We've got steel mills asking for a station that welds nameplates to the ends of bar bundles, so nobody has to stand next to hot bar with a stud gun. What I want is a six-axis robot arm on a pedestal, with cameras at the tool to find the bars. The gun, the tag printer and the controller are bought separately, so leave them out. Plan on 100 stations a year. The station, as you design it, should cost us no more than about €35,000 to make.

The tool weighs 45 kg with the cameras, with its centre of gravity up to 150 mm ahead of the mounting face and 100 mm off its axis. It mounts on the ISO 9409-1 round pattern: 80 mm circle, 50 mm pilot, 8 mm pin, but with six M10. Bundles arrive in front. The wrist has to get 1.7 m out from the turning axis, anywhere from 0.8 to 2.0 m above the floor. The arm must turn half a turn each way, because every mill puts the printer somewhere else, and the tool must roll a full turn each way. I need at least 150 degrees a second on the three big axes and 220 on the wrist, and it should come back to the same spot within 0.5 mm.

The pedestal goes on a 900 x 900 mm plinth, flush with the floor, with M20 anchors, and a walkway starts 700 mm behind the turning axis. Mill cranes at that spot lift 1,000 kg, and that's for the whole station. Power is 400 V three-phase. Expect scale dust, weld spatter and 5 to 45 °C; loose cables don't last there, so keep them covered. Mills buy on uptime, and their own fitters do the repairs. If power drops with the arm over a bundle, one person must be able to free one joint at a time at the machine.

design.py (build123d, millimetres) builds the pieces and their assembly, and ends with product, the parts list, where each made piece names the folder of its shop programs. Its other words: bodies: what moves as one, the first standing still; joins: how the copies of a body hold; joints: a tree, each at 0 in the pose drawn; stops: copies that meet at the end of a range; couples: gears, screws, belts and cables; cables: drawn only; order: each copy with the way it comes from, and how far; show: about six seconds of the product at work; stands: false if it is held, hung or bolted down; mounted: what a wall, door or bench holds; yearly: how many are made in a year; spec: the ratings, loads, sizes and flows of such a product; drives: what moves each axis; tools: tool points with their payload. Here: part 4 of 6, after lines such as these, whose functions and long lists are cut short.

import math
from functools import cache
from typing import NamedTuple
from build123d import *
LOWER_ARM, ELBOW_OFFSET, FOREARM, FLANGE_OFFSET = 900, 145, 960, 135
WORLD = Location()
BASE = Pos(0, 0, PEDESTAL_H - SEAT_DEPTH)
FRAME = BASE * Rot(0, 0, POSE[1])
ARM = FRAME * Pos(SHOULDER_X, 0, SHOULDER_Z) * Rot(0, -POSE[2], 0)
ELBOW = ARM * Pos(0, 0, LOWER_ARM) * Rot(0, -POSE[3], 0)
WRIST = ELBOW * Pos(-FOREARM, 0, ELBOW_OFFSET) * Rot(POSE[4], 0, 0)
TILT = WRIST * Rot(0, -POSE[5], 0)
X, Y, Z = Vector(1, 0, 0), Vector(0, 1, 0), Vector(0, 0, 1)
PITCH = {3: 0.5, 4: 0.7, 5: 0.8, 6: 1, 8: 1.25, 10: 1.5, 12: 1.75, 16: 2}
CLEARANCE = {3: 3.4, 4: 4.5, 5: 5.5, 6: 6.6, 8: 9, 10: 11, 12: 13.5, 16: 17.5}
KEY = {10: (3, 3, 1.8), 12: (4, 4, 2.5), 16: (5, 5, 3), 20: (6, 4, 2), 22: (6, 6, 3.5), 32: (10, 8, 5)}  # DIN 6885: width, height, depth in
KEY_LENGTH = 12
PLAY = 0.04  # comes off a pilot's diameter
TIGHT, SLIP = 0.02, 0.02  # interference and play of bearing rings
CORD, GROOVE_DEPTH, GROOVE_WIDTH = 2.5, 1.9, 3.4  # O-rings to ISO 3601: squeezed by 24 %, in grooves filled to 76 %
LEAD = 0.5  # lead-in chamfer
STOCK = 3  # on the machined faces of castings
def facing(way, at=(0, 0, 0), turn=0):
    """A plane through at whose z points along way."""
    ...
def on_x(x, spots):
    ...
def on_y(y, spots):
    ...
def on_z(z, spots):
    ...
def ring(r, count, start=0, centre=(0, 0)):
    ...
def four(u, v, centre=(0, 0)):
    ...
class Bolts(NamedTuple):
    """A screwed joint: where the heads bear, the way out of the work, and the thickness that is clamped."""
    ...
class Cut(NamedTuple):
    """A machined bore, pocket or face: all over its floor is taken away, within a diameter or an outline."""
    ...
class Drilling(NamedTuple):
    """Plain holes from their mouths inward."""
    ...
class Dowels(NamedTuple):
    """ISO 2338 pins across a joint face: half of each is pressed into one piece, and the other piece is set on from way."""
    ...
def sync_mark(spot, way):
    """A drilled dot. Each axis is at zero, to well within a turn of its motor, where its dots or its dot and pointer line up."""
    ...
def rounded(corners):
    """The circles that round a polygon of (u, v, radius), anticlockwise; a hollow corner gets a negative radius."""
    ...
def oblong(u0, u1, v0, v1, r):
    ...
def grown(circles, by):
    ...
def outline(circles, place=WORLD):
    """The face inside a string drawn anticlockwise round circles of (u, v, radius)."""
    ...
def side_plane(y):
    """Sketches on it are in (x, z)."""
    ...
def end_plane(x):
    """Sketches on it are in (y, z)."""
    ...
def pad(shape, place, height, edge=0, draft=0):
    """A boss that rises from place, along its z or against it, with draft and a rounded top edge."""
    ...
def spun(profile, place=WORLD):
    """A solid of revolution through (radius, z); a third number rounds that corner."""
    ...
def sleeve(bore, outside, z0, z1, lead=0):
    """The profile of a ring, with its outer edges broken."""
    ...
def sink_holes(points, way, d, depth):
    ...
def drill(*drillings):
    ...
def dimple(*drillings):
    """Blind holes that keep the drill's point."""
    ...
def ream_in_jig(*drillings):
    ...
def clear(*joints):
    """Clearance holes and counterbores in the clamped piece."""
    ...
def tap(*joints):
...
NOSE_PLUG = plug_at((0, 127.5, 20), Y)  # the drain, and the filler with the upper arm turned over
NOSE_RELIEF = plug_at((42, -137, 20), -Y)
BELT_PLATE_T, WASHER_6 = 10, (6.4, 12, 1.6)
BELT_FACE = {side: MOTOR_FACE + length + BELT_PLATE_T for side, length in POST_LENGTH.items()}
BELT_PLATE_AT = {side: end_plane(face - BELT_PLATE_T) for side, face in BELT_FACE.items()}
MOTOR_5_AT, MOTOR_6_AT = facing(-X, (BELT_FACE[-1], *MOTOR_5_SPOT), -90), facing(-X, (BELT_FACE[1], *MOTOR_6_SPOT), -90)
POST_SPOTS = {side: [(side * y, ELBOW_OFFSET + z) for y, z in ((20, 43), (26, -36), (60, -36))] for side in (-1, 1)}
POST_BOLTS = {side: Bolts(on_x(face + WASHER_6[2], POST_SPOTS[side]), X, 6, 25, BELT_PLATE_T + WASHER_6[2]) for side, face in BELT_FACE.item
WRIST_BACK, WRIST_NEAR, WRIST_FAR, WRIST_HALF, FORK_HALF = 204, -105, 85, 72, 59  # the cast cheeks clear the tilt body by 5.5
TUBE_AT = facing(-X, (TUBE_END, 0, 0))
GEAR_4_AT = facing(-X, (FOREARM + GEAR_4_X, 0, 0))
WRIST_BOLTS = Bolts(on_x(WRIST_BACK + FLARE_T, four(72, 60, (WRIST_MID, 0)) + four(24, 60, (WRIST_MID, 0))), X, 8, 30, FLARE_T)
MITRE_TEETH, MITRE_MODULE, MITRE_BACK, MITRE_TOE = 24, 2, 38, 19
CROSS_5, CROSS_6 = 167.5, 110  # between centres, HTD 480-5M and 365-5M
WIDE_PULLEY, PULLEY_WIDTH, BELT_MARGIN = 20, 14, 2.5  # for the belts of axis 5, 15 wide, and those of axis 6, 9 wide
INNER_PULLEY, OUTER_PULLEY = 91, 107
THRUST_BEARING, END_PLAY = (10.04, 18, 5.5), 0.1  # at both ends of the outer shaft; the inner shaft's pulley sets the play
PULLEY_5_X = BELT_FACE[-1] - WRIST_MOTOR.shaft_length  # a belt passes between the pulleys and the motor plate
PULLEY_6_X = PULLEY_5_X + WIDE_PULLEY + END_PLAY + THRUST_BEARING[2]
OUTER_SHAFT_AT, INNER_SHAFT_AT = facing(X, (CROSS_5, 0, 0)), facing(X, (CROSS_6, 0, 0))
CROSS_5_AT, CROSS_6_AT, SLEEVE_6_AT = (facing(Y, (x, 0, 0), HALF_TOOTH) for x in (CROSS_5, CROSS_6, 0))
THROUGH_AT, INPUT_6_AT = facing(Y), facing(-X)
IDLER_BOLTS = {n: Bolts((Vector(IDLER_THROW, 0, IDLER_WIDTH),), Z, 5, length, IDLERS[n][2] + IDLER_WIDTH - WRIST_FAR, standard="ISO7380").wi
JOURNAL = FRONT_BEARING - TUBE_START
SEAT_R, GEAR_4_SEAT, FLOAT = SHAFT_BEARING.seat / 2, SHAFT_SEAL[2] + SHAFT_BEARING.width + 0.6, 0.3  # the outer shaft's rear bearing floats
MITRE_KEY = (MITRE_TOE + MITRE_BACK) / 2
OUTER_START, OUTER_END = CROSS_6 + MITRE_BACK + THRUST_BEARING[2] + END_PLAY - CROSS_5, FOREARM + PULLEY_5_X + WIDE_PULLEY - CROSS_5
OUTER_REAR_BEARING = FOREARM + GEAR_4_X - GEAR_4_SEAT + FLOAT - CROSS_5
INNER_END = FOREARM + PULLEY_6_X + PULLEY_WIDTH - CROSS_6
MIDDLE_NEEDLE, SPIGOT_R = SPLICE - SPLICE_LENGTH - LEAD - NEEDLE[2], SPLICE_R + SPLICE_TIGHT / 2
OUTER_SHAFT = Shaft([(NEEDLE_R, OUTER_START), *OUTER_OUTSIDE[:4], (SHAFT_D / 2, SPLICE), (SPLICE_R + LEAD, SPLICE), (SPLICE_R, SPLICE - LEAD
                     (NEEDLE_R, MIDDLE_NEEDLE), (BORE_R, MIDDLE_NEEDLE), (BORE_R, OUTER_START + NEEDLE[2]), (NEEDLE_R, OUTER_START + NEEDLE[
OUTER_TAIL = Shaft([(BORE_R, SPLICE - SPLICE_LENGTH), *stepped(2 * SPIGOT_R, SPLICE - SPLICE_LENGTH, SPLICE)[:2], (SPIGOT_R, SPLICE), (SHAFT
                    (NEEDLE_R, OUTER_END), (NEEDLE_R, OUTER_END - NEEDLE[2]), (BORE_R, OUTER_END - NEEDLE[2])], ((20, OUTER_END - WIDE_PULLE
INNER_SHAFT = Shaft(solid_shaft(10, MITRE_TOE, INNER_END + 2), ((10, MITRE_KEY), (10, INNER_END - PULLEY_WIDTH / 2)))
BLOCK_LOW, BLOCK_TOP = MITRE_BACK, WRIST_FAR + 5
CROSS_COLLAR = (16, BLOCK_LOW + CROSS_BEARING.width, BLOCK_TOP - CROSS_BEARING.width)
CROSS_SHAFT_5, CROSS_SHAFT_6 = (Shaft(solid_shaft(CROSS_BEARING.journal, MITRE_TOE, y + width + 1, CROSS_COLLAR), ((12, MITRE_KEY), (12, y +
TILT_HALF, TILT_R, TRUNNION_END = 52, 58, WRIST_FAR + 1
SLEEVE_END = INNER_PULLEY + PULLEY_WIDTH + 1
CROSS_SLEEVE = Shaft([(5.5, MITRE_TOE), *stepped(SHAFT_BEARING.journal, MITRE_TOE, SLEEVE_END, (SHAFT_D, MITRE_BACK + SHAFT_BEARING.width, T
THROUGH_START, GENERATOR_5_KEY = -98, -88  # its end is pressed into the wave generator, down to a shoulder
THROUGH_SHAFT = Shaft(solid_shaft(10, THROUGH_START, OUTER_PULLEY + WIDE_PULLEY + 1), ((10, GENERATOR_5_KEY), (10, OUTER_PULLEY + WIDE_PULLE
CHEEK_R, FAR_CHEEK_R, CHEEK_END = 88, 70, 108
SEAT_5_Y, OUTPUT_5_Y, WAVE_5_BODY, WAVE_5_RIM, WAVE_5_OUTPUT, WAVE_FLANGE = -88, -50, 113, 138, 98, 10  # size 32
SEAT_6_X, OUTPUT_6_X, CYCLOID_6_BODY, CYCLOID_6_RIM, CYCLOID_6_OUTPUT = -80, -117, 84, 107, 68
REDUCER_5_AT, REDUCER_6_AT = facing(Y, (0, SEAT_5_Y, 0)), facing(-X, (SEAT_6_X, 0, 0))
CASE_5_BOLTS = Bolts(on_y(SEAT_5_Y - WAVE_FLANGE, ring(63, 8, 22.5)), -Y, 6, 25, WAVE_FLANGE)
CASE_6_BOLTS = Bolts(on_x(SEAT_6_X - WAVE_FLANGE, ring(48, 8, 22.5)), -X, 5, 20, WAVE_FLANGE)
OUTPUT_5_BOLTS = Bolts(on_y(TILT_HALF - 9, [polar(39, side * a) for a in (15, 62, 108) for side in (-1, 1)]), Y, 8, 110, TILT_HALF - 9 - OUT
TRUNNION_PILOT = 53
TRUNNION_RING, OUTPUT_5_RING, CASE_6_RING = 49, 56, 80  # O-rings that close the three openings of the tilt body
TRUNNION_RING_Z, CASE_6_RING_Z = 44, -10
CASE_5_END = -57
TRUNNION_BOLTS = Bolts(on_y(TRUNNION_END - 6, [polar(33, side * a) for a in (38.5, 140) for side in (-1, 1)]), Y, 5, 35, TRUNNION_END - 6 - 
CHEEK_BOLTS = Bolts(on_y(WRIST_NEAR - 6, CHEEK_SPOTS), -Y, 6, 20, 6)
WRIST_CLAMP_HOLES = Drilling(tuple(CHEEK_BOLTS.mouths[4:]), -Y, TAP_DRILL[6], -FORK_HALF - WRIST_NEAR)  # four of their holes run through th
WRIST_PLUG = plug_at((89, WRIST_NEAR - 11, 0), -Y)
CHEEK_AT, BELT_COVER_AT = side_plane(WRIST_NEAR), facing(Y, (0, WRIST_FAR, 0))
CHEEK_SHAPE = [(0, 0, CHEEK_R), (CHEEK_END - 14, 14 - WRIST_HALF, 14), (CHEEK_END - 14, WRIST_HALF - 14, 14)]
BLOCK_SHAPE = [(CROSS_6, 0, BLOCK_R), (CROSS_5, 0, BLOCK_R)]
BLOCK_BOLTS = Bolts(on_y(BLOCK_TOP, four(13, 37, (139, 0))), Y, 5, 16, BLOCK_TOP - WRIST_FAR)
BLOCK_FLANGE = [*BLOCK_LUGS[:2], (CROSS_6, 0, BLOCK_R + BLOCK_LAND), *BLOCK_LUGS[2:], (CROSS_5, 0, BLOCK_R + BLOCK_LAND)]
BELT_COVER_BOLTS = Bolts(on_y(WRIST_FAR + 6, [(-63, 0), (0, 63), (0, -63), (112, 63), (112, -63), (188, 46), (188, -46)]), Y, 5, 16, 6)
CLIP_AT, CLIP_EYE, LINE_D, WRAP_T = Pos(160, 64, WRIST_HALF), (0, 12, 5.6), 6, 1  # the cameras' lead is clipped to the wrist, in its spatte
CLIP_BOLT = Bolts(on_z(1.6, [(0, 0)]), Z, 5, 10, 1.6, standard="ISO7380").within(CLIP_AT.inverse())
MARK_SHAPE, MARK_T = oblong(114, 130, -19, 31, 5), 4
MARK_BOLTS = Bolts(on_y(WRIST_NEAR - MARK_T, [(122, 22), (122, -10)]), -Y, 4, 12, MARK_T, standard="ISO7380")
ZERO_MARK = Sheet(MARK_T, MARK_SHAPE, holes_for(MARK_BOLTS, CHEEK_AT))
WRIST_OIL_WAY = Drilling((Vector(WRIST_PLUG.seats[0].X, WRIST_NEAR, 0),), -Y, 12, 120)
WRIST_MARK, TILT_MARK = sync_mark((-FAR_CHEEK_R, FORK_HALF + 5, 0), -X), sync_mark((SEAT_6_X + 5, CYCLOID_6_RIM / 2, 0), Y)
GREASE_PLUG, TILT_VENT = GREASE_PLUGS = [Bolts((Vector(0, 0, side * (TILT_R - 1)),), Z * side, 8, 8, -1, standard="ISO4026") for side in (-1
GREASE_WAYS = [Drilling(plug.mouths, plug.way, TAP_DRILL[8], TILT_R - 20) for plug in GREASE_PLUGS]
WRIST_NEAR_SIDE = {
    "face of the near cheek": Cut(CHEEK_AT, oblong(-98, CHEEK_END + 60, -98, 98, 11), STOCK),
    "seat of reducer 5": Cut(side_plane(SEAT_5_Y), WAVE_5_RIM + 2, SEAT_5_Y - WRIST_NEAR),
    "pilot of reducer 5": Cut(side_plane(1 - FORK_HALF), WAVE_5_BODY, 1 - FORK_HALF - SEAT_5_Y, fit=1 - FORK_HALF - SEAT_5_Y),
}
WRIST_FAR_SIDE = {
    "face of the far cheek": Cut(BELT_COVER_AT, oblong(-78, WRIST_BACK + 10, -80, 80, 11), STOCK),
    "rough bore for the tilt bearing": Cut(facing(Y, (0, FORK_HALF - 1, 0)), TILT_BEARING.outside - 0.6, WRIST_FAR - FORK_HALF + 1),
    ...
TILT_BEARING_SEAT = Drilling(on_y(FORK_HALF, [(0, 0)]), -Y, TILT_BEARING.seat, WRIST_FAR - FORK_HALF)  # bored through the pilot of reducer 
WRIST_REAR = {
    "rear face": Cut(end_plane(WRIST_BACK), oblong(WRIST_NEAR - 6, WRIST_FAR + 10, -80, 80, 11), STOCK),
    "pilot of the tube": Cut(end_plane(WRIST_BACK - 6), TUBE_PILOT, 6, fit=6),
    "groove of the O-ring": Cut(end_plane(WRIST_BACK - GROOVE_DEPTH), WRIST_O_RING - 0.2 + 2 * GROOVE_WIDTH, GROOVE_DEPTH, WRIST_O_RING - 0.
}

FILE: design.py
@cache
def wrist_skin():
    with BuildPart() as wrist:
        extrude(outline(oblong(WRIST_NEAR + 3, WRIST_FAR + STOCK, -WRIST_HALF, WRIST_HALF, 14), end_plane(60)), WRIST_BACK + STOCK - 60, dir=X)
        add(slab(CHEEK_SHAPE, WRIST_NEAR - STOCK, -FORK_HALF))
        add(slab([(0, 0, FAR_CHEEK_R), (150, 8 - WRIST_HALF, 7), (150, WRIST_HALF - 8, 7)], FORK_HALF, WRIST_FAR + STOCK))
        add(slab(rounded([(30, -100, 0), (142, -100, 0), (71, 0, 30), (142, 100, 0), (30, 100, 0)]), -FORK_HALF, FORK_HALF), mode=Mode.SUBTRACT)
        add(pad(28, side_plane(WRIST_NEAR + 5) * Pos(148, 42), 5 + STOCK))
        add(pad(MARK_SHAPE, side_plane(WRIST_NEAR + 5), 5 + STOCK))
    return wrist.part


@cache
def wrist_rooms():
    near = spun([(0, -40), (WAVE_5_BODY / 2 - STOCK, -40), (WAVE_5_BODY / 2 - STOCK, -SEAT_5_Y + STOCK), (WAVE_5_RIM / 2 - 2, -SEAT_5_Y + STOCK), (WAVE_5_RIM / 2 - 2, 130), (0, 130)], facing(-Y))
    with BuildPart() as gears:
        add(pad(60, end_plane(122), 110))
        add(slab(grown(BLOCK_SHAPE, -STOCK), 15, WRIST_FAR + 25))
    return near, pad(94, side_plane(40), -70), gears.part, pad(oblong(-92, -46, -36, 36, 12), end_plane(WRIST_BACK + 25), -105, 8)


def make_wrist_housing():
    with BuildPart() as wrist:
        add(wrist_skin())
        for room in wrist_rooms():
            add(room, mode=Mode.SUBTRACT)
        machine(WRIST_NEAR_SIDE | WRIST_FAR_SIDE | WRIST_REAR)
        tap(CASE_5_BOLTS, CHEEK_BOLTS, BLOCK_BOLTS, BELT_COVER_BOLTS, WRIST_BOLTS, MARK_BOLTS, CLIP_BOLT, *IDLER_BOLTS.values())
        drill(WRIST_OIL_WAY, WRIST_CLAMP_HOLES, TILT_BEARING_SEAT)
        dimple(WRIST_MARK)
    return wrist.part


def make_clip():
    with BuildPart() as clip:
        add(pad(oblong(-6, 6, -6, CLIP_EYE[1], 1), WORLD, CLIP_BOLT.grip))
        add(spun(sleeve(LINE_D + 2 * WRAP_T, 2 * CLIP_EYE[2] - 0.2, -6, 6), facing(X, CLIP_EYE)))
        clear(CLIP_BOLT.within(CLIP_AT))
    return clip.part


def make_zero_mark():
    return folded(ZERO_MARK)


CHEEK_CROWN, CHEEK_RIM = 23, 12
CHEEK_BACK = {"joint face": Cut(facing(-Z), oblong(-98, CHEEK_END + 10, -98, 98, 11), STOCK)}
CHEEK_FRONT = {
    **{f"screw pocket {k + 1}": Cut(facing(Z, p), 16, CHEEK_CROWN) for k, p in enumerate(CHEEK_BOLTS.within(CHEEK_AT).seats)},
    "seat of the plug": Cut(facing(Z, WRIST_PLUG.within(CHEEK_AT).seats[0]), 26, CHEEK_CROWN),
    "ring on the crown": Cut(Pos(0, 0, CHEEK_CROWN - 1), 40, 1, 33),
}


@cache
def cheek_skin():
    with BuildPart() as cover:
        add(pad(CHEEK_SHAPE, Pos(0, 0, -STOCK), CHEEK_CROWN + 2 * STOCK, 0, 1.5))
        add(spun([(0, -10), (140, -10), (140, CHEEK_RIM - 2), (CHEEK_R - 4, CHEEK_RIM + 2, 60), (46, CHEEK_CROWN), (0, CHEEK_CROWN)]), mode=Mode.INTERSECT)
        add(spun([(0, -10), (62, -10), (60, 6, 5), (40, 14, 10), (0, 14)]), mode=Mode.SUBTRACT)
    return cover.part


def make_cheek_cover():
    with BuildPart() as cover:
        add(cheek_skin())
        machine(CHEEK_BACK | CHEEK_FRONT)
        clear(CHEEK_BOLTS.within(CHEEK_AT))
        tap(WRIST_PLUG.within(CHEEK_AT))
    return cover.part


BELT_ROOM = [(0, 0, 47), (52, -31, 27), (146, -17, 30), (CROSS_5, 0, 31), (146, 17, 30), (52, 31, 27)]  # its rim holds the tilt bearing's snap ring on its seat
BELT_COVER_BACK = {
    "joint face": Cut(facing(-Z), oblong(-80, WRIST_BACK + 10, -80, 80, 11), STOCK),
    "room of the block's flange": Cut(facing(-Z, (0, 0, BLOCK_TOP - WRIST_FAR + LEAD)), grown(BLOCK_FLANGE, LEAD), BLOCK_TOP - WRIST_FAR + LEAD),
}


@cache
def belt_cover_skin():
    with BuildPart() as cover:
        add(pad([(0, 0, FAR_CHEEK_R), (112, -56, 14), (WRIST_BACK - 16, -45, 16), (WRIST_BACK - 16, 45, 16), (112, 56, 14)], Pos(0, 0, -STOCK), 6 + STOCK, 1.5, 2))
        add(pad(grown(BELT_ROOM, 4.5), Pos(0, 0, 4), OUTER_PULLEY + WIDE_PULLEY + 4 - WRIST_FAR, 8, 1.5))
        add(pad(BELT_ROOM, Pos(0, 0, -STOCK), OUTER_PULLEY + WIDE_PULLEY + 4 - WRIST_FAR + STOCK, 4, 1.5), mode=Mode.SUBTRACT)
    return cover.part


def make_belt_cover():
    with BuildPart() as cover:
        add(belt_cover_skin())
        machine(BELT_COVER_BACK)
        clear(BELT_COVER_BOLTS.within(BELT_COVER_AT))
    return cover.part


BLOCK_AT = facing(Y)
BLOCK_BODY = grown(BLOCK_SHAPE, -PLAY)
BLOCK_INSIDE = {f"inner seat {k + 1}": Cut(facing(-Z, (x, 0, CROSS_COLLAR[1])), CROSS_BEARING.seat, CROSS_BEARING.width, fit=CROSS_BEARING.width) for k, x in enumerate((CROSS_5, CROSS_6))}
BLOCK_OUTSIDE = {f"outer seat {k + 1}": Cut(Pos(x, 0, CROSS_COLLAR[2]), CROSS_BEARING.seat, CROSS_BEARING.width, fit=CROSS_BEARING.width) for k, x in enumerate((CROSS_5, CROSS_6))}
BLOCK_BORES = Drilling(on_z(BLOCK_LOW, [(CROSS_5, 0), (CROSS_6, 0)]), -Z, 23, BLOCK_TOP - BLOCK_LOW)


def make_block_ring():
    """It is a round O-ring, and lies as its rebate leads it."""
    path = outline(grown(BLOCK_SHAPE, GROOVE_WIDTH / 2)).outer_wire()
    with BuildPart() as ring_part:
        with BuildSketch(Plane(path @ 0, z_dir=path % 0)):
            Circle(CORD / 2)
        sweep(path=path)
    return ring_part.part


def make_cross_block():
    with BuildPart() as block:
        extrude(outline(BLOCK_BODY, Pos(0, 0, BLOCK_LOW)), WRIST_FAR - BLOCK_LOW)
        extrude(outline(BLOCK_FLANGE, Pos(0, 0, WRIST_FAR)), BLOCK_TOP - WRIST_FAR)
        drill(BLOCK_BORES)
        machine(BLOCK_INSIDE | BLOCK_OUTSIDE)
        clear(BLOCK_BOLTS.within(BLOCK_AT))
    return block.part


TILT_NEAR_SIDE = {
    "near face": Cut(side_plane(-TILT_HALF), 2 * TILT_R + 4, STOCK),
    "pilot of output 5": Cut(side_plane(OUTPUT_5_Y), WAVE_5_OUTPUT, TILT_HALF + OUTPUT_5_Y, fit=TILT_HALF + OUTPUT_5_Y),
}
TILT_FAR_SIDE = {
    "far face": Cut(facing(Y, (0, TILT_HALF, 0)), 2 * TILT_R + 4, STOCK),
    "pilot of the trunnion": Cut(facing(Y, (0, 14, 0)), TRUNNION_PILOT, TILT_HALF - 14, fit=TILT_HALF - 14, sealed=True),
}
TILT_FRONT = {
    "seat of reducer 6": Cut(REDUCER_6_AT, CYCLOID_6_RIM + 8, STOCK),
    "pilot of reducer 6": Cut(REDUCER_6_AT * Pos(0, 0, -19), CYCLOID_6_BODY, 19, fit=19, sealed=True),
}


@cache
def tilt_skin():
    with BuildPart() as tilt:
        add(slab(2 * TILT_R, -TILT_HALF - STOCK, TILT_HALF + STOCK))
        add(spun([(0, 0), (TILT_HALF - 3, 0), (TILT_HALF - 1, TILT_R + 2), (CYCLOID_6_RIM / 2, TILT_R + 8), (CYCLOID_6_RIM / 2, STOCK - SEAT_6_X), (0, STOCK - SEAT_6_X)], facing(-X)))
    return tilt.part


@cache
def tilt_room():
    with BuildPart() as room:
        add(slab(TRUNNION_PILOT - 2 * STOCK, -TILT_HALF - 25, TILT_HALF + 25))
        add(spun([(0, 0), (27.5, 0), (27.5, -SEAT_6_X - 16), (CYCLOID_6_BODY / 2 - STOCK, -SEAT_6_X - 16), (CYCLOID_6_BODY / 2 - STOCK, 25 - SEAT_6_X), (0, 25 - SEAT_6_X)], facing(-X)))
    return room.part


def make_tilt_body():
    with BuildPart() as tilt:
        add(tilt_skin())
        add(tilt_room(), mode=Mode.SUBTRACT)
        machine(TILT_NEAR_SIDE | TILT_FAR_SIDE | TILT_FRONT)
        clear(OUTPUT_5_BOLTS)
        tap(TRUNNION_BOLTS, CASE_6_BOLTS, *GREASE_PLUGS)
        drill(*GREASE_WAYS)
        dimple(TILT_MARK)
    return tilt.part


SLEEVE_BEARINGS = (MITRE_BACK, TRUNNION_END - SHAFT_BEARING.width)
TRUNNION = [(SEAT_R + LEAD, MITRE_BACK), (TRUNNION_PILOT / 2 - 1, MITRE_BACK), ((TRUNNION_PILOT - PLAY) / 2, MITRE_BACK + 1), ((TRUNNION_PILOT - PLAY) / 2, TILT_HALF), (TILT_BEARING.journal / 2 - 1, TILT_HALF), (TILT_BEARING.journal / 2, TILT_HALF + 1), (TILT_BEARING.journal / 2, TRUNNION_END - LEAD), (TILT_BEARING.journal / 2 - LEAD, TRUNNION_END),
            (SEAT_R + LEAD, TRUNNION_END), (SEAT_R, TRUNNION_END - LEAD), (SEAT_R, SLEEVE_BEARINGS[1]), (13.5, SLEEVE_BEARINGS[1]), (13.5, MITRE_BACK + SHAFT_BEARING.width), (SEAT_R, MITRE_BACK + SHAFT_BEARING.width), (SEAT_R, MITRE_BACK + LEAD)]


def make_trunnion():
    with BuildPart() as trunnion:
        add(spun(TRUNNION))
        pilot_groove(TRUNNION_PILOT, TRUNNION_RING_Z)
        clear(TRUNNION_BOLTS.within(THROUGH_AT))
    return trunnion.part

def make_wave_case_5():
    body, end = (WAVE_5_BODY - PLAY) / 2, CASE_5_END - SEAT_5_Y
    with BuildPart() as case:
        add(spun([(12, -16), (30, -16), (30, -WAVE_FLANGE), (WAVE_5_RIM / 2, -WAVE_FLANGE), (WAVE_5_RIM / 2, 0), (body, 0), (body, end - 1), (body - 1, end), (WAVE_5_OUTPUT / 2 + 0.02, end), (WAVE_5_OUTPUT / 2 + 0.02, 20), (53, 20), (53, 11.9), (41, 11.9), (41, -6), (12, -6)]))
        clear(CASE_5_BOLTS.within(REDUCER_5_AT))
    return case.part


def make_wave_output_5():
    r, face = (WAVE_5_OUTPUT - PLAY) / 2, OUTPUT_5_Y - SEAT_5_Y
    with BuildPart() as output:
        add(spun([(40, -5), (40.6, -5), (40.6, 12), (52.9, 12), (52.9, 19.9), (r, 19.9), (r, face - LEAD), (r - LEAD, face), (8, face), (8, 12), (40, 12)]))
        seal_groove(OUTPUT_5_RING, Pos(0, 0, face))
        tap(OUTPUT_5_BOLTS.within(REDUCER_5_AT))
    return output.part


def make_generator_5():
    hub, shoulder = (10 - TIGHT) / 2, THROUGH_START - SEAT_5_Y
    with BuildPart() as generator:
        add(spun([(3, -14), (11.97, -14), (11.97, -5.9), (39.5, -5.9), (39.5, 6), (12, 6), (12, 11.9), (hub, 11.9), (hub, shoulder), (3, shoulder)]))
        keyway(10, -14, 12)
    return generator.part


def make_case_6():
    body, end = (CYCLOID_6_BODY - PLAY) / 2, SEAT_6_X - OUTPUT_6_X - 4
    with BuildPart() as case:
        add(spun([(8.5, SEAT_6_X + MITRE_BACK + 1), (24, SEAT_6_X + MITRE_BACK + 1), (24, -18), (body - 1, -18), (body, -17), (body, 0), (CYCLOID_6_RIM / 2, 0), (CYCLOID_6_RIM / 2, WAVE_FLANGE), (body, WAVE_FLANGE), (body, end), (CYCLOID_6_OUTPUT / 2 + 0.02, end), (CYCLOID_6_OUTPUT / 2 + 0.02, 24), (38, 24), (38, 13.9), (32, 13.9), (32, -12), (8.5, -12)]))
        pilot_groove(CYCLOID_6_BODY, CASE_6_RING_Z)
        clear(CASE_6_BOLTS.within(REDUCER_6_AT))
    return case.part


def make_output_6():
    r, face = (CYCLOID_6_OUTPUT - PLAY) / 2, SEAT_6_X - OUTPUT_6_X
    with BuildPart() as output:
        add(spun([(31, -11), (31.6, -11), (31.6, 14), (37.9, 14), (37.9, 23.9), (r, 23.9), (r, face - LEAD), (r - LEAD, face), (0, face), (0, 14), (31, 14)]))
        tap(OUTPUT_6_BOLTS.within(REDUCER_6_AT))
    return output.part


def make_input_6():
    """The eccentric with its input shaft; the origin is the wrist centre."""
    drum = -SEAT_6_X - 11.9
    with BuildPart() as eccentric:
        add(spun([(0, MITRE_TOE), (6, MITRE_TOE), (6, MITRE_BACK), (8.47, MITRE_BACK), (8.47, drum), (30.5, drum), (30.5, drum + 10), (8, drum + 10), (8, 13.9 - SEAT_6_X), (0, 13.9 - SEAT_6_X)]))
        add_key(12, MITRE_KEY, KEY_LENGTH)
    return eccentric.part


# ---------------------------------------------------------------- tool flange and camera box: z runs out along axis 6
TOOL_AT = facing(-X)
FLANGE_D, FLANGE_T, FLANGE_PILOT, FLANGE_CIRCLE, DOWEL = 100, 20, 50, 80, (8, 16)
ADAPTER_T, STEM_D, STEM_PILOT = 10, 46, 12
BOX_START, BOX_LENGTH, BOX_WIDE, BOX_HIGH, BOX_WALL, BOX_CORNER = 219, 224, 174, 148, 5, 4
BACK_T, FRONT_T, HOOD, TRIM_T, BOX_RIM = 12, 10, 36, 3, 3  # both ends of the box are milled out to a rim, and each plate lies on a shoulder
OUTPUT_6_BOLTS = Bolts(on_x(12 - FLANGE_OFFSET, ring(18.5, 8)), -X, 6, 16, FLANGE_OFFSET - 12 + OUTPUT_6_X, 6)
ADAPTER_BOLTS = Bolts(on_x(-FLANGE_OFFSET - ADAPTER_T, ring(FLANGE_CIRCLE / 2, 6, 30)), -X, 10, 25, ADAPTER_T)
STEM_BOLTS = Bolts(on_x(-BOX_START - BACK_T, ring(15, 4, 45)), -X, 6, 25, BACK_T)
STEM_DOWELS = Dowels(on_x(-BOX_START, ring(16, 2)), -X, 6, 20)
FLANGE_MARK = sync_mark((FLANGE_D / 2, 0, FLANGE_OFFSET - FLANGE_T + 4), X)
DOWEL_SPOT = (FLANGE_CIRCLE / 2, 0)
FLANGE_BACK = FLANGE_OFFSET - FLANGE_T
TOOL_FLANGE = [(0, -OUTPUT_6_X), (CYCLOID_6_OUTPUT / 2, -OUTPUT_6_X), (CYCLOID_6_OUTPUT / 2, FLANGE_BACK + LEAD), (CYCLOID_6_OUTPUT / 2 + LEAD, FLANGE_BACK), (FLANGE_D / 2 - 1, FLANGE_BACK), (FLANGE_D / 2, FLANGE_BACK + 1), (FLANGE_D / 2, FLANGE_OFFSET - 1), (FLANGE_D / 2 - 1, FLANGE_OFFSET), (FLANGE_PILOT / 2 + LEAD, FLANGE_OFFSET), (FLANGE_PILOT / 2, FLANGE_OFFSET - LEAD), (FLANGE_PILOT / 2, FLANGE_OFFSET - 6), (0, FLANGE_OFFSET - 6)]
ADAPTER = [(STEM_PILOT / 2, FLANGE_OFFSET - 5), (FLANGE_PILOT / 2 - LEAD, FLANGE_OFFSET - 5), ((FLANGE_PILOT - PLAY) / 2, FLANGE_OFFSET - 5 + LEAD), ((FLANGE_PILOT - PLAY) / 2, FLANGE_OFFSET), (FLANGE_D / 2, FLANGE_OFFSET), (FLANGE_D / 2, FLANGE_OFFSET + ADAPTER_T - 1), (FLANGE_D / 2 - 1, FLANGE_OFFSET + ADAPTER_T), (STEM_D / 2 + 3, FLANGE_OFFSET + ADAPTER_T), (STEM_D / 2, FLANGE_OFFSET + ADAPTER_T + 3), (STEM_D / 2, BOX_START - LEAD), (STEM_D / 2 - LEAD, BOX_START), (STEM_PILOT / 2, BOX_START)]
FLANGE_DOWEL_HOLE = Drilling(on_z(FLANGE_OFFSET, [DOWEL_SPOT]), Z, DOWEL[0], FLANGE_T)
ADAPTER_DOWEL_HOLE = Drilling(on_z(FLANGE_OFFSET + ADAPTER_T, [DOWEL_SPOT]), Z, DOWEL[0], ADAPTER_T)
FRONT_Z = BOX_START + BOX_LENGTH - HOOD - FRONT_T
BACK_AT, FRONT_AT, TRIM_AT, BOX_AT = (TOOL_AT * Pos(0, 0, z) for z in (BOX_START, FRONT_Z, BOX_START, BOX_START + TRIM_T))
BOX_SCREWS = [(-BOX_START - 8, 52), (-BOX_START - 8, -52), (-FRONT_Z - FRONT_T / 2, 58), (-FRONT_Z - FRONT_T / 2, -58)]  # the last is on the far side only
BOX_NEAR_BOLTS, BOX_FAR_BOLTS = (Bolts(on_y(side * BOX_WIDE / 2, spots), Y * side, 4, 12, BOX_RIM, standard="ISO7380") for side, spots in ((-1, BOX_SCREWS[:3]), (1, BOX_SCREWS)))
BOX_SECTION = oblong(-BOX_WIDE / 2, BOX_WIDE / 2, -BOX_HIGH / 2, BOX_HIGH / 2, BOX_CORNER)
BOX_BORE = oblong(BOX_WALL - BOX_WIDE / 2, BOX_WIDE / 2 - BOX_WALL, BOX_WALL - BOX_HIGH / 2, BOX_HIGH / 2 - BOX_WALL, 0)
BOX_MOUTH = oblong(BOX_RIM - BOX_WIDE / 2, BOX_WIDE / 2 - BOX_RIM, BOX_RIM - BOX_HIGH / 2, BOX_HIGH / 2 - BOX_RIM, 6.5)
BOX_INSIDE = grown(BOX_MOUTH, -0.05)
BOX_REAR = {"seat of the back plate": Cut(facing(-Z, (0, 0, BACK_T - TRIM_T)), BOX_MOUTH, BACK_T - TRIM_T, fit=BACK_T - TRIM_T)}
BOX_FRONT = {"seat of the front plate": Cut(Pos(0, 0, FRONT_Z - BOX_START - TRIM_T), BOX_MOUTH, HOOD + FRONT_T, fit=HOOD + FRONT_T)}
BACK_DOWEL_HOLES = STEM_DOWELS.sockets._replace(depth=BACK_T).within(BACK_AT)
CAMERA_SPOTS, LENS_HOLE, CAMERA_SIDE = ((-45, 0), (45, 0)), 34, 56
CAMERA_BOLTS = Bolts(on_x(3 - FRONT_Z, [p for spot in CAMERA_SPOTS for p in four(23, 23, spot)]), X, 4, 10, 3)
BOX_SOCKET = Drilling((Vector(BOX_WIDE / 2, 0, 40),), X, 12.5, BOX_WALL)
BACK_PLATE = Sheet(BACK_T, BOX_INSIDE)
FRONT_PLATE = Sheet(FRONT_T, BOX_INSIDE, tuple((*spot, LENS_HOLE) for spot in CAMERA_SPOTS))
TRIM = Sheet(TRIM_T, BOX_SECTION, ((0, 0, BOX_INSIDE),))


def make_tool_flange():
    with BuildPart() as flange:
        add(spun(TOOL_FLANGE))
        clear(OUTPUT_6_BOLTS.within(TOOL_AT))
        tap(ADAPTER_BOLTS.within(TOOL_AT))
        drill(FLANGE_DOWEL_HOLE)
        dimple(FLANGE_MARK)
    return flange.part


def make_adapter():
    with BuildPart() as adapter:
        add(spun(ADAPTER))
        clear(ADAPTER_BOLTS.within(TOOL_AT))
        tap(STEM_BOLTS.within(TOOL_AT))
        drill(ADAPTER_DOWEL_HOLE)
        ream_in_jig(STEM_DOWELS.seats.within(TOOL_AT))
    return adapter.part


def make_back_plate():
    with BuildPart() as plate:
        add(folded(BACK_PLATE))
        clear(STEM_BOLTS.within(BACK_AT))
        drill(BACK_DOWEL_HOLES)
        tap(BOX_NEAR_BOLTS.within(BACK_AT), BOX_FAR_BOLTS.within(BACK_AT))
    return plate.part


def make_front_plate():
    with BuildPart() as plate:
        add(folded(FRONT_PLATE))
        tap(CAMERA_BOLTS.within(FRONT_AT), BOX_NEAR_BOLTS.within(FRONT_AT), BOX_FAR_BOLTS.within(FRONT_AT))
    return plate.part


def box_tube():
    with BuildPart() as tube:
        extrude(pierced(BOX_SECTION, ((0, 0, BOX_BORE),)), BOX_LENGTH - TRIM_T, dir=Z)
    return tube.part


def make_camera_box():
    with BuildPart() as box:
        add(box_tube())
        machine(BOX_REAR | BOX_FRONT)
        clear(BOX_NEAR_BOLTS.within(BOX_AT), BOX_FAR_BOLTS.within(BOX_AT))
        drill(BOX_SOCKET)
    return box.part


def make_trim():
    return folded(TRIM)


def make_window():
    with BuildPart() as window:
        extrude(outline(oblong(-78, 78, -36, 36, 4)), 3)
    return window.part


def make_camera():
    """z = 0 is its mounting flange, and the lens looks along +z."""
    half = CAMERA_SIDE / 2
    with BuildPart() as camera:
        extrude(outline(oblong(-half, half, -half, half, 3)), -3)
        add(pad(36, Pos(0, 0, -3), -40))
        add(pad(oblong(-17, 17, -17, 17, 3), Pos(0, 0, -43), -45, 2))
        add(pad(LENS_HOLE - 2, WORLD, 8, 1))
        sink_holes(on_z(0, four(23, 23)), Z, CLEARANCE[4], 3)
    return camera.part


def make_box_socket():
    """M12 panel socket; z = 0 is the wall's outer face."""
    with BuildPart() as socket:
        add(spun([(0, -14), (6, -14), (6, 0), (9, 0), (9, 3), (6, 3), (6, 12), (0, 12)]))
    return socket.part


def make_o_ring(bore):
    with BuildPart() as ring_part:
        Torus((bore + CORD) / 2, CORD / 2)
    return ring_part.part


# ---------------------------------------------------------------- the pieces and their places
WHITE, FOOT_GREY, PANEL_GREY, ORANGE = "#dcdcdc paint", "#34383d paint", "#4b5157 paint", "#e2600a paint"
IRON, CAST_ALUMINIUM, ALUMINIUM, PLATE_STEEL, SHEET_STEEL = "ductile iron", "aluminium A356", "aluminium 6061-T6", "mild steel S235", "steel DC01"
SHAFT_STEEL, BLACKENED = "alloy steel 42CrMo4", "blackened steel"
HERE = (WORLD,)
PIECES, COPIES = {}, {}


def on(body, link, *places):
    return [(body, link * place) for place in places or HERE]


def made(name, material, finish, copies, folder=None, **more):
    PIECES[name] = {"folder": folder or name.lower().replace(" ", "_"), "material": material, "finish": finish, **more}
    COPIES[name] = copies


def bought(name, what, copies, material="steel", finish="steel", **more):
    PIECES[name] = {"bought": what, "material": material, "finish": finish, **more}
    COPIES[name] = copies


def standard(name, what, copies, **more):
    PIECES[name] = {"bought": what, **more}
    COPIES[name] = copies


def male(d, pitch, z0, z1):
    return [{"male": True, "d": d, "pitch": pitch, "from": [0, 0, z0], "to": [0, 0, z1]}]


def female(d, pitch, height):
    return [{"male": False, "d": d, "pitch": pitch, "from": [0, 0, 0], "to": [0, 0, height]}]


def bearing(name, kind, inner, outer, grams=0):
    for part, copies, share in (("inner", inner, 0.3), ("outer", outer, 0.7)):
        if grams:
            bought(f"{name} {part}", kind.name, copies, grams=grams * share)
        else:
            standard(f"{name} {part}", kind.name, copies)


def servo(name, m, copies, rotors, finish, draw_bolt=None):
    for part, share in (("stator", 0.69), ("brake", 0.08), ("resolver", 0.06)):
        bought(f"{name} {part}", m.name, copies, finish=finish if part != "brake" else BLACKENED, grams=round(m.grams * share))
    bought(f"{name} rotor", m.name, rotors, grams=round(m.grams * 0.17), threads=draw_bolt.threads() if draw_bolt else [])


def reducer(n, c, case, carrier, drive, tapped, case_finish="steel", case_threads=(), input_threads=()):
    (body, place), = case
    bought(f"Reducer {n} case", c.name, case, finish=case_finish, grams=round(0.33 * c.grams), threads=list(case_threads))
    bought(f"Reducer {n} carrier", c.name, carrier, grams=round((0.54 if n > 1 else 0.45) * c.grams), threads=tapped.threads())
    bought(f"Reducer {n} input", c.name, drive, grams=round((0.03 if n > 1 else 0.14) * c.grams), threads=list(input_threads))
    bought(f"Reducer {n} bearing", c.name, [(body, place * Pos(0, 0, z)) for z in c.bearing_heights], finish="chrome", grams=round(0.035 * c.grams))
    bought(f"Reducer {n} seal", c.name, [(body, place * Pos(0, 0, c.nose_end - 9))], "rubber FKM", "black rubber")


def shifted(place, z):
    return place * Pos(0, 0, z)


made("Floor plate", PLATE_STEEL, PANEL_GREY, on("ground", WORLD))
made("Column", PLATE_STEEL, PANEL_GREY, on("ground", WORLD, Pos(0, 0, FLOOR_T)))
made("Rib", PLATE_STEEL, PANEL_GREY, on("ground", WORLD, *RIB_AT))
made("Top plate", PLATE_STEEL, PANEL_GREY, on("ground", WORLD, TOP_AT))
for panel_name, (_, panel_places) in PANELS.items():
    made(panel_name, SHEET_STEEL, ORANGE if panel_name == "Rear corner" else PANEL_GREY, on("ground", WORLD, *panel_places), "corner_strip" if "corner" in panel_name else None)
made("Corner cap", SHEET_STEEL, ORANGE, on("ground", WORLD, *CAP_AT))
standard("Panel nut", "CLINCH M6", on("ground", WORLD, *PANEL_NUT_AT))
bought("Panel magnet", "neodymium pot magnet 13 x 4.5, 60 N", on("ground", WORLD, *MAGNET_AT), finish="zinc steel", grams=4.5)

made("Foot", IRON, FOOT_GREY, on("ground", BASE))
standard("Foot washer", "ISO7089 M16", on("ground", BASE, *(shifted(p, -WASHER_16[2]) for p in FOOT_BOLTS.places())), finish=BLACKENED)
made("Cable sleeve", "steel C45", BLACKENED, on("ground", BASE, SLEEVE_AT))
bought("Rim seal", "self-adhesive EPDM foam strip 6 x 3", on("ground", BASE), "foam", "black rubber")
made("Stop dog", SHAFT_STEEL, BLACKENED, on("stop dog", BASE, DOG_AT))
made("Keeper", PLATE_STEEL, FOOT_GREY, on("ground", BASE, KEEPER_AT))
bought("Crush damper", f"one-shot crush damper {CRUSH_D} x {CRUSH_LENGTH}, M8, 3.4 kJ at 45 kN over {CRUSH_STROKE} mm", on("ground", BASE, *CRUSH_AT), finish=BLACKENED, threads=CRUSH_BOLTS[0].within(CRUSH_AT[0]).threads())
made("Sync pointer", SHEET_STEEL, WHITE, on("ground", BASE, POINTER_1_AT) + on("frame", FRAME, POINTER_2_AT))
BRACKETS = on("ground", BASE, FOOT_BRACKET_AT) + on("frame", FRAME, FRAME_BRACKET_AT)
made("Harness bracket", PLATE_STEEL, FOOT_GREY, BRACKETS)
made("Connector plate", PLATE_STEEL, PANEL_GREY, on("ground", BASE, PLATE_AT))
made("Socket frame", PLATE_STEEL, PANEL_GREY, on("ground", BASE, FACE_AT))
made("Customer plate", ALUMINIUM, WHITE, on("ground", BASE, FACE_AT))
made("Release lid", SHEET_STEEL, PANEL_GREY, on("ground", BASE, FACE_AT))
POWER_SOCKET_AT, SIGNAL_SOCKET_AT = (shifted(FACE_AT, FRAME_T) * Pos(*spot) for spot in SOCKET_SPOTS)
bought("Socket", "multipole power socket with cap and earth, 690 V, 40 A a motor pin", on("ground", BASE, POWER_SOCKET_AT), "aluminium", "white paint", grams=420)
bought("Signal socket", "multipole signal socket with cap, 50 V 5 A a pin", on("ground", BASE, SIGNAL_SOCKET_AT), "aluminium", "white paint", grams=420)
standard("Standoff", f"STANDOFF M3x{STANDOFF_LENGTH}", on("ground", BASE, *(facing(-X, p) for p in on_x(PLATE_FACE, BOARD_SPOTS))))
made("Brake board", "FR4", "green", on("ground", BASE, BRAKE_BOARD_AT))
made("Signal board", "FR4", "green", on("ground", BASE, SIGNAL_BOARD_AT))
SELECTOR_AT, BUTTON_AT = FACE_AT * Pos(*SELECTOR_SPOT), FACE_AT * Pos(*BUTTON_SPOT)
bought("Release button", "sealed push button M12, IP67, momentary, 28 V 2 A", on("ground", BASE, BUTTON_AT), "PA6", "black plastic", grams=4, threads=male(BUTTON_THREAD, 0.75, 0, -11))
bought("Button nut", "thin nut M12 x 0.75", on("ground", BASE, shifted(BUTTON_AT, -PLATE_T - 2)), "brass", "chrome", threads=female(BUTTON_THREAD, 0.75, 2))
bought("Selector", "sealed rotary switch M6, IP67, off and six ways, 28 V 2 A", on("ground", BASE, SELECTOR_AT), "PA6", "black plastic", grams=6, threads=male(SELECTOR_THREAD, 0.75, -PLATE_T, 3))
bought("Selector nut", "thin nut M6 x 0.75", on("ground", BASE, SELECTOR_AT), "brass", BLACKENED, threads=female(SELECTOR_THREAD, 0.75, 2))
bought("Selector knob", "push-on knob 14 for a 3 mm shaft", on("ground", BASE, SELECTOR_AT), "ABS", "black plastic")
bought("Battery", "lithium battery pack 3.6 V 17 Ah, with lead and plug", on("ground", BASE, BATTERY_AT), "ABS", "black plastic", grams=125)
made("Guard", SHEET_STEEL, FOOT_GREY, on("ground", BASE, GUARD_AT))
bought("Guard grommet", "open grommet for a 25 mm hole", on("ground", BASE, Pos(*FEED_SPOT, ROOF_Z - GUARD_T)), "rubber NBR", "black rubber")
made("Shelf", ALUMINIUM, FOOT_GREY, on("ground", BASE, SHELF_AT))
made("Cabinet", SHEET_STEEL, PANEL_GREY, on("ground", BASE, CABINET_AT))
made("Catch", SHEET_STEEL, PANEL_GREY, on("ground", BASE, CATCH_AT))
made("Door", SHEET_STEEL, "#626970 paint", on("door", BASE, DOOR_AT))
bought("Door gasket", "EPDM foam edge seal", on("door", BASE, DOOR_AT), "foam", "black rubber")
HINGE_AT = [Pos(*HINGE_AXIS, z) for z in HINGE_HEIGHTS]
RAIL_AT = CABINET_AT * Pos(0, RAIL_Z, CABINET_T)
GLAND_AT = [CABINET_AT * Pos(*spot) for spot in GLAND_SPOTS]
OUTLET_AT = facing(Y, OUTLET_HOLE.mouths[0])
SUPPLY, BREAKER, TERMINALS, NETWORK, BACKUP = (55, 100, 100), (36, 82, 68), (130, 50, 42), (30, 100, 80), (44, 100, 100)
bought("Hinge pin", "weld-on lift-off hinge 10 x 44, pin half", on("ground", BASE, *HINGE_AT), finish=PANEL_GREY, grams=22)
bought("Hinge eye", "weld-on lift-off hinge 10 x 44, eye half", on("door", BASE, *HINGE_AT), finish=PANEL_GREY, grams=13)
bought("Lock body", "quarter-turn lock M22", on("door", BASE, LOCK_AT), "zinc", "black paint", grams=35, threads=male(LOCK_THREAD, 1.5, 0, LOCK_DEPTH - 0.1))
bought("Lock spindle", "quarter-turn lock M22", on("lock", BASE, LOCK_AT), "zinc", "black paint", grams=22, threads=CAM_BOLT.within(LOCK_AT).threads())
bought("Lock cam", "cam for a quarter-turn lock, 36 long", on("lock", BASE, LOCK_AT), finish="zinc steel", grams=16)
bought("Lock nut", "thin nut M22 x 1.5", on("door", BASE, shifted(LOCK_AT, CABINET_T)), finish="zinc steel", grams=9, threads=female(LOCK_THREAD, 1.5, 5))
standard("Rail nut", "CLINCH M6", on("ground", BASE, *(facing(-X, p) for p in RAIL_BOLTS.mouths)))
bought("Rail", "top-hat rail 35 x 7.5, EN 60715", on("ground", BASE, RAIL_AT), finish="zinc steel", grams=110)
bought("Supply", "rail power supply 230 V to 24 V 5 A, fused", on("ground", BASE, RAIL_AT * Pos(-95, 0)), "aluminium", "aluminium", grams=600)
bought("Breaker", "two-pole circuit breaker 230 V, C 2 A", on("ground", BASE, RAIL_AT * Pos(-41, 0)), "PA6", "light grey plastic", grams=230)
bought("Terminals", "row of 24 rail terminals, 2.5 mm2, four of them for earth", on("ground", BASE, RAIL_AT * Pos(50, 0)), "PA6", "light grey plastic", grams=240)
bought("Network unit", "rail Ethernet switch, 24 V, one uplink and two powered ports", on("ground", BASE, RAIL_AT * Pos(135, 0)), "aluminium", "aluminium", grams=280)
bought("Release battery", "rail battery module 24 V 1.1 Ah with charger, fused at 2 A, for 60 C", on("ground", BASE, RAIL_AT * Pos(-147, 0)), "PA6", "light grey plastic", grams=500)
standard("Gland", "GLAND M12", on("ground", BASE, *(place * Rot(180, 0, 0) for place in GLAND_AT)))
standard("Gland nut", "ISO4035 M12x1.5", on("ground", BASE, *(shifted(place, CABINET_T) for place in GLAND_AT)))
bought("Outlet", "panel socket M12, 8 pins, X-coded", on("elbow", ELBOW, OUTLET_AT), "brass", "chrome", grams=22, threads=male(12, 1.5, 0, -14))
standard("Outlet nut", "ISO4035 M12x1.5", on("elbow", ELBOW, shifted(OUTLET_AT, 1 - ELBOW_WALL) * Rot(180, 0, 0)))
STUDS = [(body, BASE * EARTH_AT[name] * Rot(0, 0, turn)) for body, name, turn in (("ground", "Connector plate", -90), ("ground", "Cabinet", 180), ("door", "Door", 90))]
LUGS = [(body, shifted(place, STUD_COLLAR)) for body, place in STUDS] + on("ground", BASE, facing(-Y, EARTH_BOLT.seats[0] - Y * FOOT_WALL, 180))
bought("Earth stud", "weld stud ISO 13918 PT M6 x 10", STUDS, finish="copper", threads=male(6, PITCH[6], STUD_COLLAR, 10))
bought("Earth lug", "ring terminal M6, 2.5 mm2", LUGS, "copper", "tin")
bought("Earth washer", "serrated lock washer DIN 6798 A 6.4", [(body, shifted(place, LUG_T)) for body, place in LUGS], finish="zinc steel")
standard("Earth nut", "ISO4032 M6", [(body, shifted(place, LUG_T + EARTH_WASHER[2])) for body, place in LUGS])

made("Frame", IRON, WHITE, on("frame", FRAME))
reducer(1, REDUCER_1, on("frame", FRAME, REDUCER_1_AT), on("ground", BASE, REDUCER_1_AT), on("input 1", FRAME, REDUCER_1_AT), CARRIER_1_BOLTS.within(REDUCER_1_AT), WHITE, input_threads=GEAR_1_BOLTS.within(REDUCER_1_AT).threads())
made("Gear 1", SHAFT_STEEL, "steel", on("input 1", FRAME, GEAR_1_AT))
made("Pinion 1", SHAFT_STEEL, "steel", on("rotor 1", FRAME, PINION_1_AT))
bought("Deck seal", "shaft seal 90 x 110 x 12", on("frame", FRAME, Pos(0, 0, GEAR_ROOM_TOP)), "rubber FKM", "black rubber")
servo("Main motor", MAIN_MOTOR, on("frame", FRAME, MOTOR_1_AT, MOTOR_2_AT), on("rotor 1", FRAME, ROTOR_1_AT) + on("rotor 2", FRAME, MOTOR_2_AT), WHITE, INPUT_2_BOLT)
made("Stop pin", SHAFT_STEEL, WHITE, on("frame", FRAME, STOP_AT))
made("Hatch", ALUMINIUM, WHITE, on("frame", FRAME, HATCH_AT))
made("Neck", ALUMINIUM, WHITE, on("frame", FRAME, NECK_AT))
made("Hatch cap", ALUMINIUM, WHITE, on("frame", FRAME, HATCH_AT * Pos(*CAP_SPOT, HATCH_T)))
PLUG = {"finish": BLACKENED, "grams": 14, "threads": male(12, PITCH[12], 0, -10)}
bought("Oil plug", "screw plug M12 x 10 with bonded seal", on("frame", FRAME, *SKIRT_PLUG.places()) + on("lower arm", ARM, *(plug.places()[0] for plug in LEVEL_PLUGS)) + on("elbow", ELBOW * NOSE_AT, *NOSE_PLUG.places())
       + on("frame", FRAME, *LEVEL_1.places(), *DRAIN_2.places()) + on("ground", BASE, *DRAIN_1.places()) + on("elbow", ELBOW, *DRAIN_3.places()), **PLUG)
bought("Relief plug", "pressure relief plug M12 x 10, 0.3 bar, with bonded seal", on("frame", FRAME, *SHOULDER_PLUG.places(), *RELIEF_1.places()) + on("elbow", ELBOW * NOSE_AT, *NOSE_RELIEF.places()), **PLUG)
bought("Vent plug", "vent plug M12 x 10 with an oil-tight membrane and bonded seal", on("forearm", WRIST, *WRIST_PLUG.places()), **PLUG)

reducer(2, REDUCER_2, on("frame", FRAME, REDUCER_2_AT), on("lower arm", ARM, CARRIER_2_AT), on("rotor 2", FRAME, REDUCER_2_AT), CARRIER_2_BOLTS.within(CARRIER_2_AT))

made("Lower arm", IRON, WHITE, on("lower arm", ARM))
made("Lower hub lid", SHEET_STEEL, WHITE, on("lower arm", ARM, HUB_2_LID_AT))
made("Upper hub lid", SHEET_STEEL, WHITE, on("lower arm", ARM, HUB_3_LID_AT))
made("Damper", "TPU", "#c8c8c8 rubber", on("lower arm", ARM, *DAMPER_AT))
bought("Damper sleeve", "spacer sleeve {} x {} x {}".format(*DAMPER_SLEEVE), on("lower arm", ARM, *(facing(-Y, p) for p in DAMPER_BOLTS.mouths)), finish="zinc steel")
bought("Harness hanger", f"rubber-lined two-part ring for a {HANGER_BORE} mm bundle, with M6 boss", on("lower arm", ARM, *HANGER_AT), finish="zinc steel", grams=30, threads=HANGER_THREAD.threads())
standard("Lid nut", "CLINCH M6", on("lower arm", ARM, *(lid * facing(-Z, (p.X, p.Y, 0)) for lid in (HUB_2_LID_AT, HUB_3_LID_AT) for p in CLAMP_FOOT_BOLTS.seats)))
CLAMPS = on("frame", FRAME, FRAME_CLAMP_AT) + on("lower arm", ARM, *HUB_CLAMP_AT) + on("elbow", ELBOW, ELBOW_CLAMP_AT)
CLAMP_HALVES = [(body, place * Rot(0, 0, turn)) for body, place in CLAMPS for turn in (0, 180)]
made("Harness clamp", ALUMINIUM, "aluminium", CLAMP_HALVES)
for screw_name, joint in (("Clamp screw", CLAMP_BOLT), ("Clamp foot screw", CLAMP_FOOT_BOLT)):
    standard(screw_name, f"{joint.standard} M{joint.size}x{joint.length}", [(body, place * joint.places()[0]) for body, place in CLAMP_HALVES], finish=BLACKENED)

made("Elbow housing", CAST_ALUMINIUM, WHITE, on("elbow", ELBOW))
made("Elbow cover", CAST_ALUMINIUM, WHITE, on("elbow", ELBOW, SEAM))
reducer(3, REDUCER_3, on("elbow", ELBOW, REDUCER_3_AT), on("lower arm", ARM, CARRIER_3_AT), on("rotor 3", ELBOW, REDUCER_3_AT * Rot(0, 0, 90)), CARRIER_3_BOLTS.within(CARRIER_3_AT), case_threads=MOTOR_3_BOLTS.within(REDUCER_3_AT).threads() + DRAIN_3.within(REDUCER_3_AT).threads())
servo("Elbow motor", ELBOW_MOTOR, on("elbow", ELBOW, MOTOR_3_AT), on("rotor 3", ELBOW, MOTOR_3_AT), "black paint", INPUT_3_BOLT)
servo("Roll motor", ROLL_MOTOR, on("elbow", ELBOW, MOTOR_4_AT), on("rotor 4", ELBOW, ROTOR_4_AT), "black paint")
servo("Wrist motor", WRIST_MOTOR, on("elbow", ELBOW, MOTOR_5_AT, MOTOR_6_AT), on("rotor 5", ELBOW, MOTOR_5_AT) + on("rotor 6", ELBOW, MOTOR_6_AT), "black paint")
made("Nose", CAST_ALUMINIUM, WHITE, on("elbow", ELBOW, NOSE_AT))
made("Motor plate", ALUMINIUM, "aluminium", on("elbow", ELBOW, MOTOR_PLATE_AT))
made("Near belt plate", ALUMINIUM, "aluminium", on("elbow", ELBOW, BELT_PLATE_AT[-1]))
made("Far belt plate", ALUMINIUM, "aluminium", on("elbow", ELBOW, BELT_PLATE_AT[1]))
standard("Post washer", "ISO7089 M6", on("elbow", ELBOW, *(shifted(p, -WASHER_6[2]) for joint in POST_BOLTS.values() for p in joint.places())))
made("Post", ALUMINIUM, "aluminium", on("elbow", ELBOW, *(facing(X, p) for p in on_x(MOTOR_FACE, POST_SPOTS[-1]))))
made("Long post", ALUMINIUM, "aluminium", on("elbow", ELBOW, *(facing(X, p) for p in on_x(MOTOR_FACE, POST_SPOTS[1]))))
bought("Tube seal", "shaft seal 120 x 140 x 12", on("elbow", ELBOW, shifted(NOSE_AT, NOSE_END - TUBE_SEAL[2])), "rubber FKM", "black rubber")
bought("Shaft seal", "shaft seal 20 x 32 x 7", on("elbow", ELBOW, facing(-X, (MOTOR_FACE, *AXIS_4))) + on("forearm", WRIST, GEAR_4_AT), "rubber FKM", "black rubber")
bearing("Tube bearing", TUBE_BEARING, on("forearm", WRIST, shifted(TUBE_AT, TUBE_SHIM[2]), shifted(TUBE_AT, JOURNAL)), on("elbow", ELBOW, shifted(NOSE_AT, REAR_BEARING), shifted(NOSE_AT, FRONT_BEARING)), 560)
made("Forearm tube", IRON, WHITE, on("forearm", WRIST, TUBE_AT))
bought("Tube shim", "ground shim ring 110 x 118 x 1.5", on("forearm", WRIST, TUBE_AT))
made("Gear 4", SHAFT_STEEL, "steel", on("forearm", WRIST, GEAR_4_AT))
made("Pinion 4", SHAFT_STEEL, "steel", on("rotor 4", ELBOW, PINION_4_AT))
made("Pinion sleeve", SHAFT_STEEL, "steel", on("elbow", ELBOW, PINION_SLEEVE_AT))
bought("Pinion bearing", "needle bearing HK2512", on("elbow", ELBOW, NOSE_AT * Pos(*PINION_4_SPOT, PINION_NEEDLE_END - PINION_NEEDLE[2])), grams=20)

OUTER_BEARINGS = [shifted(OUTER_SHAFT_AT, z) for z in (MITRE_BACK, OUTER_REAR_BEARING)]
SLEEVE_BEARING_AT = [shifted(SLEEVE_6_AT, z) for z in SLEEVE_BEARINGS]
CROSS_5_BEARINGS, CROSS_6_BEARINGS = ([shifted(place, z) for z in (BLOCK_LOW, CROSS_COLLAR[2])] for place in (CROSS_5_AT, CROSS_6_AT))
TILT_BEARING_AT = facing(Y, (0, WRIST_FAR - TILT_BEARING.width, 0))
made("Outer shaft", SHAFT_STEEL, BLACKENED, on("outer shaft", WRIST, OUTER_SHAFT_AT))
made("Outer shaft tail", SHAFT_STEEL, BLACKENED, on("outer shaft", WRIST, OUTER_SHAFT_AT))
made("Inner shaft", "hardened shaft steel", "steel", on("inner shaft", WRIST, INNER_SHAFT_AT))
made("Cross shaft 5", SHAFT_STEEL, BLACKENED, on("cross shaft 5", WRIST, CROSS_5_AT))
made("Cross shaft 6", SHAFT_STEEL, BLACKENED, on("cross shaft 6", WRIST, CROSS_6_AT))
made("Cross sleeve", SHAFT_STEEL, BLACKENED, on("cross sleeve", TILT, SLEEVE_6_AT))
made("Through shaft", "hardened shaft steel", "steel", on("input 5", WRIST, THROUGH_AT))
bearing("Shaft bearing", SHAFT_BEARING, on("outer shaft", WRIST, *OUTER_BEARINGS) + on("cross sleeve", TILT, *SLEEVE_BEARING_AT), on("forearm", WRIST, *OUTER_BEARINGS) + on("tilt", TILT, *SLEEVE_BEARING_AT))
bearing("Cross bearing", CROSS_BEARING, on("cross shaft 5", WRIST, *CROSS_5_BEARINGS) + on("cross shaft 6", WRIST, *CROSS_6_BEARINGS), on("forearm", WRIST, *CROSS_5_BEARINGS, *CROSS_6_BEARINGS))
bearing("Tilt bearing", TILT_BEARING, on("tilt", TILT, TILT_BEARING_AT), on("forearm", WRIST, TILT_BEARING_AT), 150)
bought("Needle bearing", "sealed needle bearing HK1014-2RS", on("outer shaft", WRIST, *(shifted(OUTER_SHAFT_AT, z) for z in (OUTER_START, MIDDLE_NEEDLE, OUTER_END - NEEDLE[2]))) + on("cross sleeve", TILT, shifted(SLEEVE_6_AT, SLEEVE_END - NEEDLE[2])), grams=5)
bought("Thrust bearing", "thrust ball bearing F10-18M, 10 x 18 x 5.5", on("inner shaft", WRIST, shifted(INNER_SHAFT_AT, MITRE_BACK), shifted(INNER_SHAFT_AT, INNER_END - PULLEY_WIDTH - THRUST_BEARING[2])), grams=5.5)
KEYED = {
    20: [("outer shaft", WRIST, OUTER_SHAFT_AT, OUTER_SHAFT), ("outer shaft", WRIST, OUTER_SHAFT_AT, OUTER_TAIL), ("cross sleeve", TILT, SLEEVE_6_AT, CROSS_SLEEVE)],
    12: [("cross shaft 5", WRIST, CROSS_5_AT, CROSS_SHAFT_5), ("cross shaft 6", WRIST, CROSS_6_AT, CROSS_SHAFT_6)],
    10: [("inner shaft", WRIST, INNER_SHAFT_AT, INNER_SHAFT), ("input 5", WRIST, THROUGH_AT, THROUGH_SHAFT)],
}
for bore, shafts in KEYED.items():
    bought(f"Key {bore}", f"parallel key DIN 6885 {KEY[bore][0]} x {KEY[bore][1]} x {KEY_LENGTH}", [(body, link * shifted(place, z)) for body, link, place, shaft in shafts for _, z in shaft.keys])
# The mitre gears run at up to 10.5 m/s; their curved teeth are drawn straight
MITRE = "hardened and ground Zerol mitre gear, module 2, 24 teeth, bore"
bought("Mitre gear 20", f"{MITRE} 20", on("outer shaft", WRIST, OUTER_SHAFT_AT) + on("cross sleeve", TILT, SLEEVE_6_AT), grams=115)
bought("Mitre gear 12", f"{MITRE} 12", on("cross shaft 5", WRIST, CROSS_5_AT) + on("cross shaft 6", WRIST, CROSS_6_AT) + on("input 6", TILT, INPUT_6_AT), grams=145)
bought("Mitre gear 10", f"{MITRE} 10", on("inner shaft", WRIST, INNER_SHAFT_AT), grams=150)
PULLEY_5, PULLEY_6 = "timing pulley HTD 28-5M-15, bore", "timing pulley HTD 28-5M-09, bore"
bought("Wide pulley 20", f"{PULLEY_5} 20", on("outer shaft", WRIST, shifted(OUTER_SHAFT_AT, OUTER_END - WIDE_PULLEY)), "aluminium", "aluminium", grams=58)
bought("Wide pulley 12", f"{PULLEY_5} 12", on("cross shaft 5", WRIST, shifted(CROSS_5_AT, OUTER_PULLEY)) + on("rotor 5", ELBOW, shifted(MOTOR_5_AT, BELT_FACE[-1] - PULLEY_5_X - WIDE_PULLEY)), "aluminium", "aluminium", grams=70)
bought("Wide pulley 10", f"{PULLEY_5} 10", on("input 5", WRIST, shifted(THROUGH_AT, OUTER_PULLEY)), "aluminium", "aluminium", grams=70)
bought("Pulley 20", f"{PULLEY_6} 20", on("cross sleeve", TILT, shifted(SLEEVE_6_AT, INNER_PULLEY)), "aluminium", "aluminium", grams=42)
bought("Pulley 12", f"{PULLEY_6} 12", on("cross shaft 6", WRIST, shifted(CROSS_6_AT, INNER_PULLEY)) + on("rotor 6", ELBOW, shifted(MOTOR_6_AT, BELT_FACE[1] - PULLEY_6_X - PULLEY_WIDTH)), "aluminium", "aluminium", grams=50)
bought("Pulley 10", f"{PULLEY_6} 10", on("inner shaft", WRIST, shifted(INNER_SHAFT_AT, INNER_END - PULLEY_WIDTH)), "aluminium", "aluminium", grams=51)
HUBS = {}
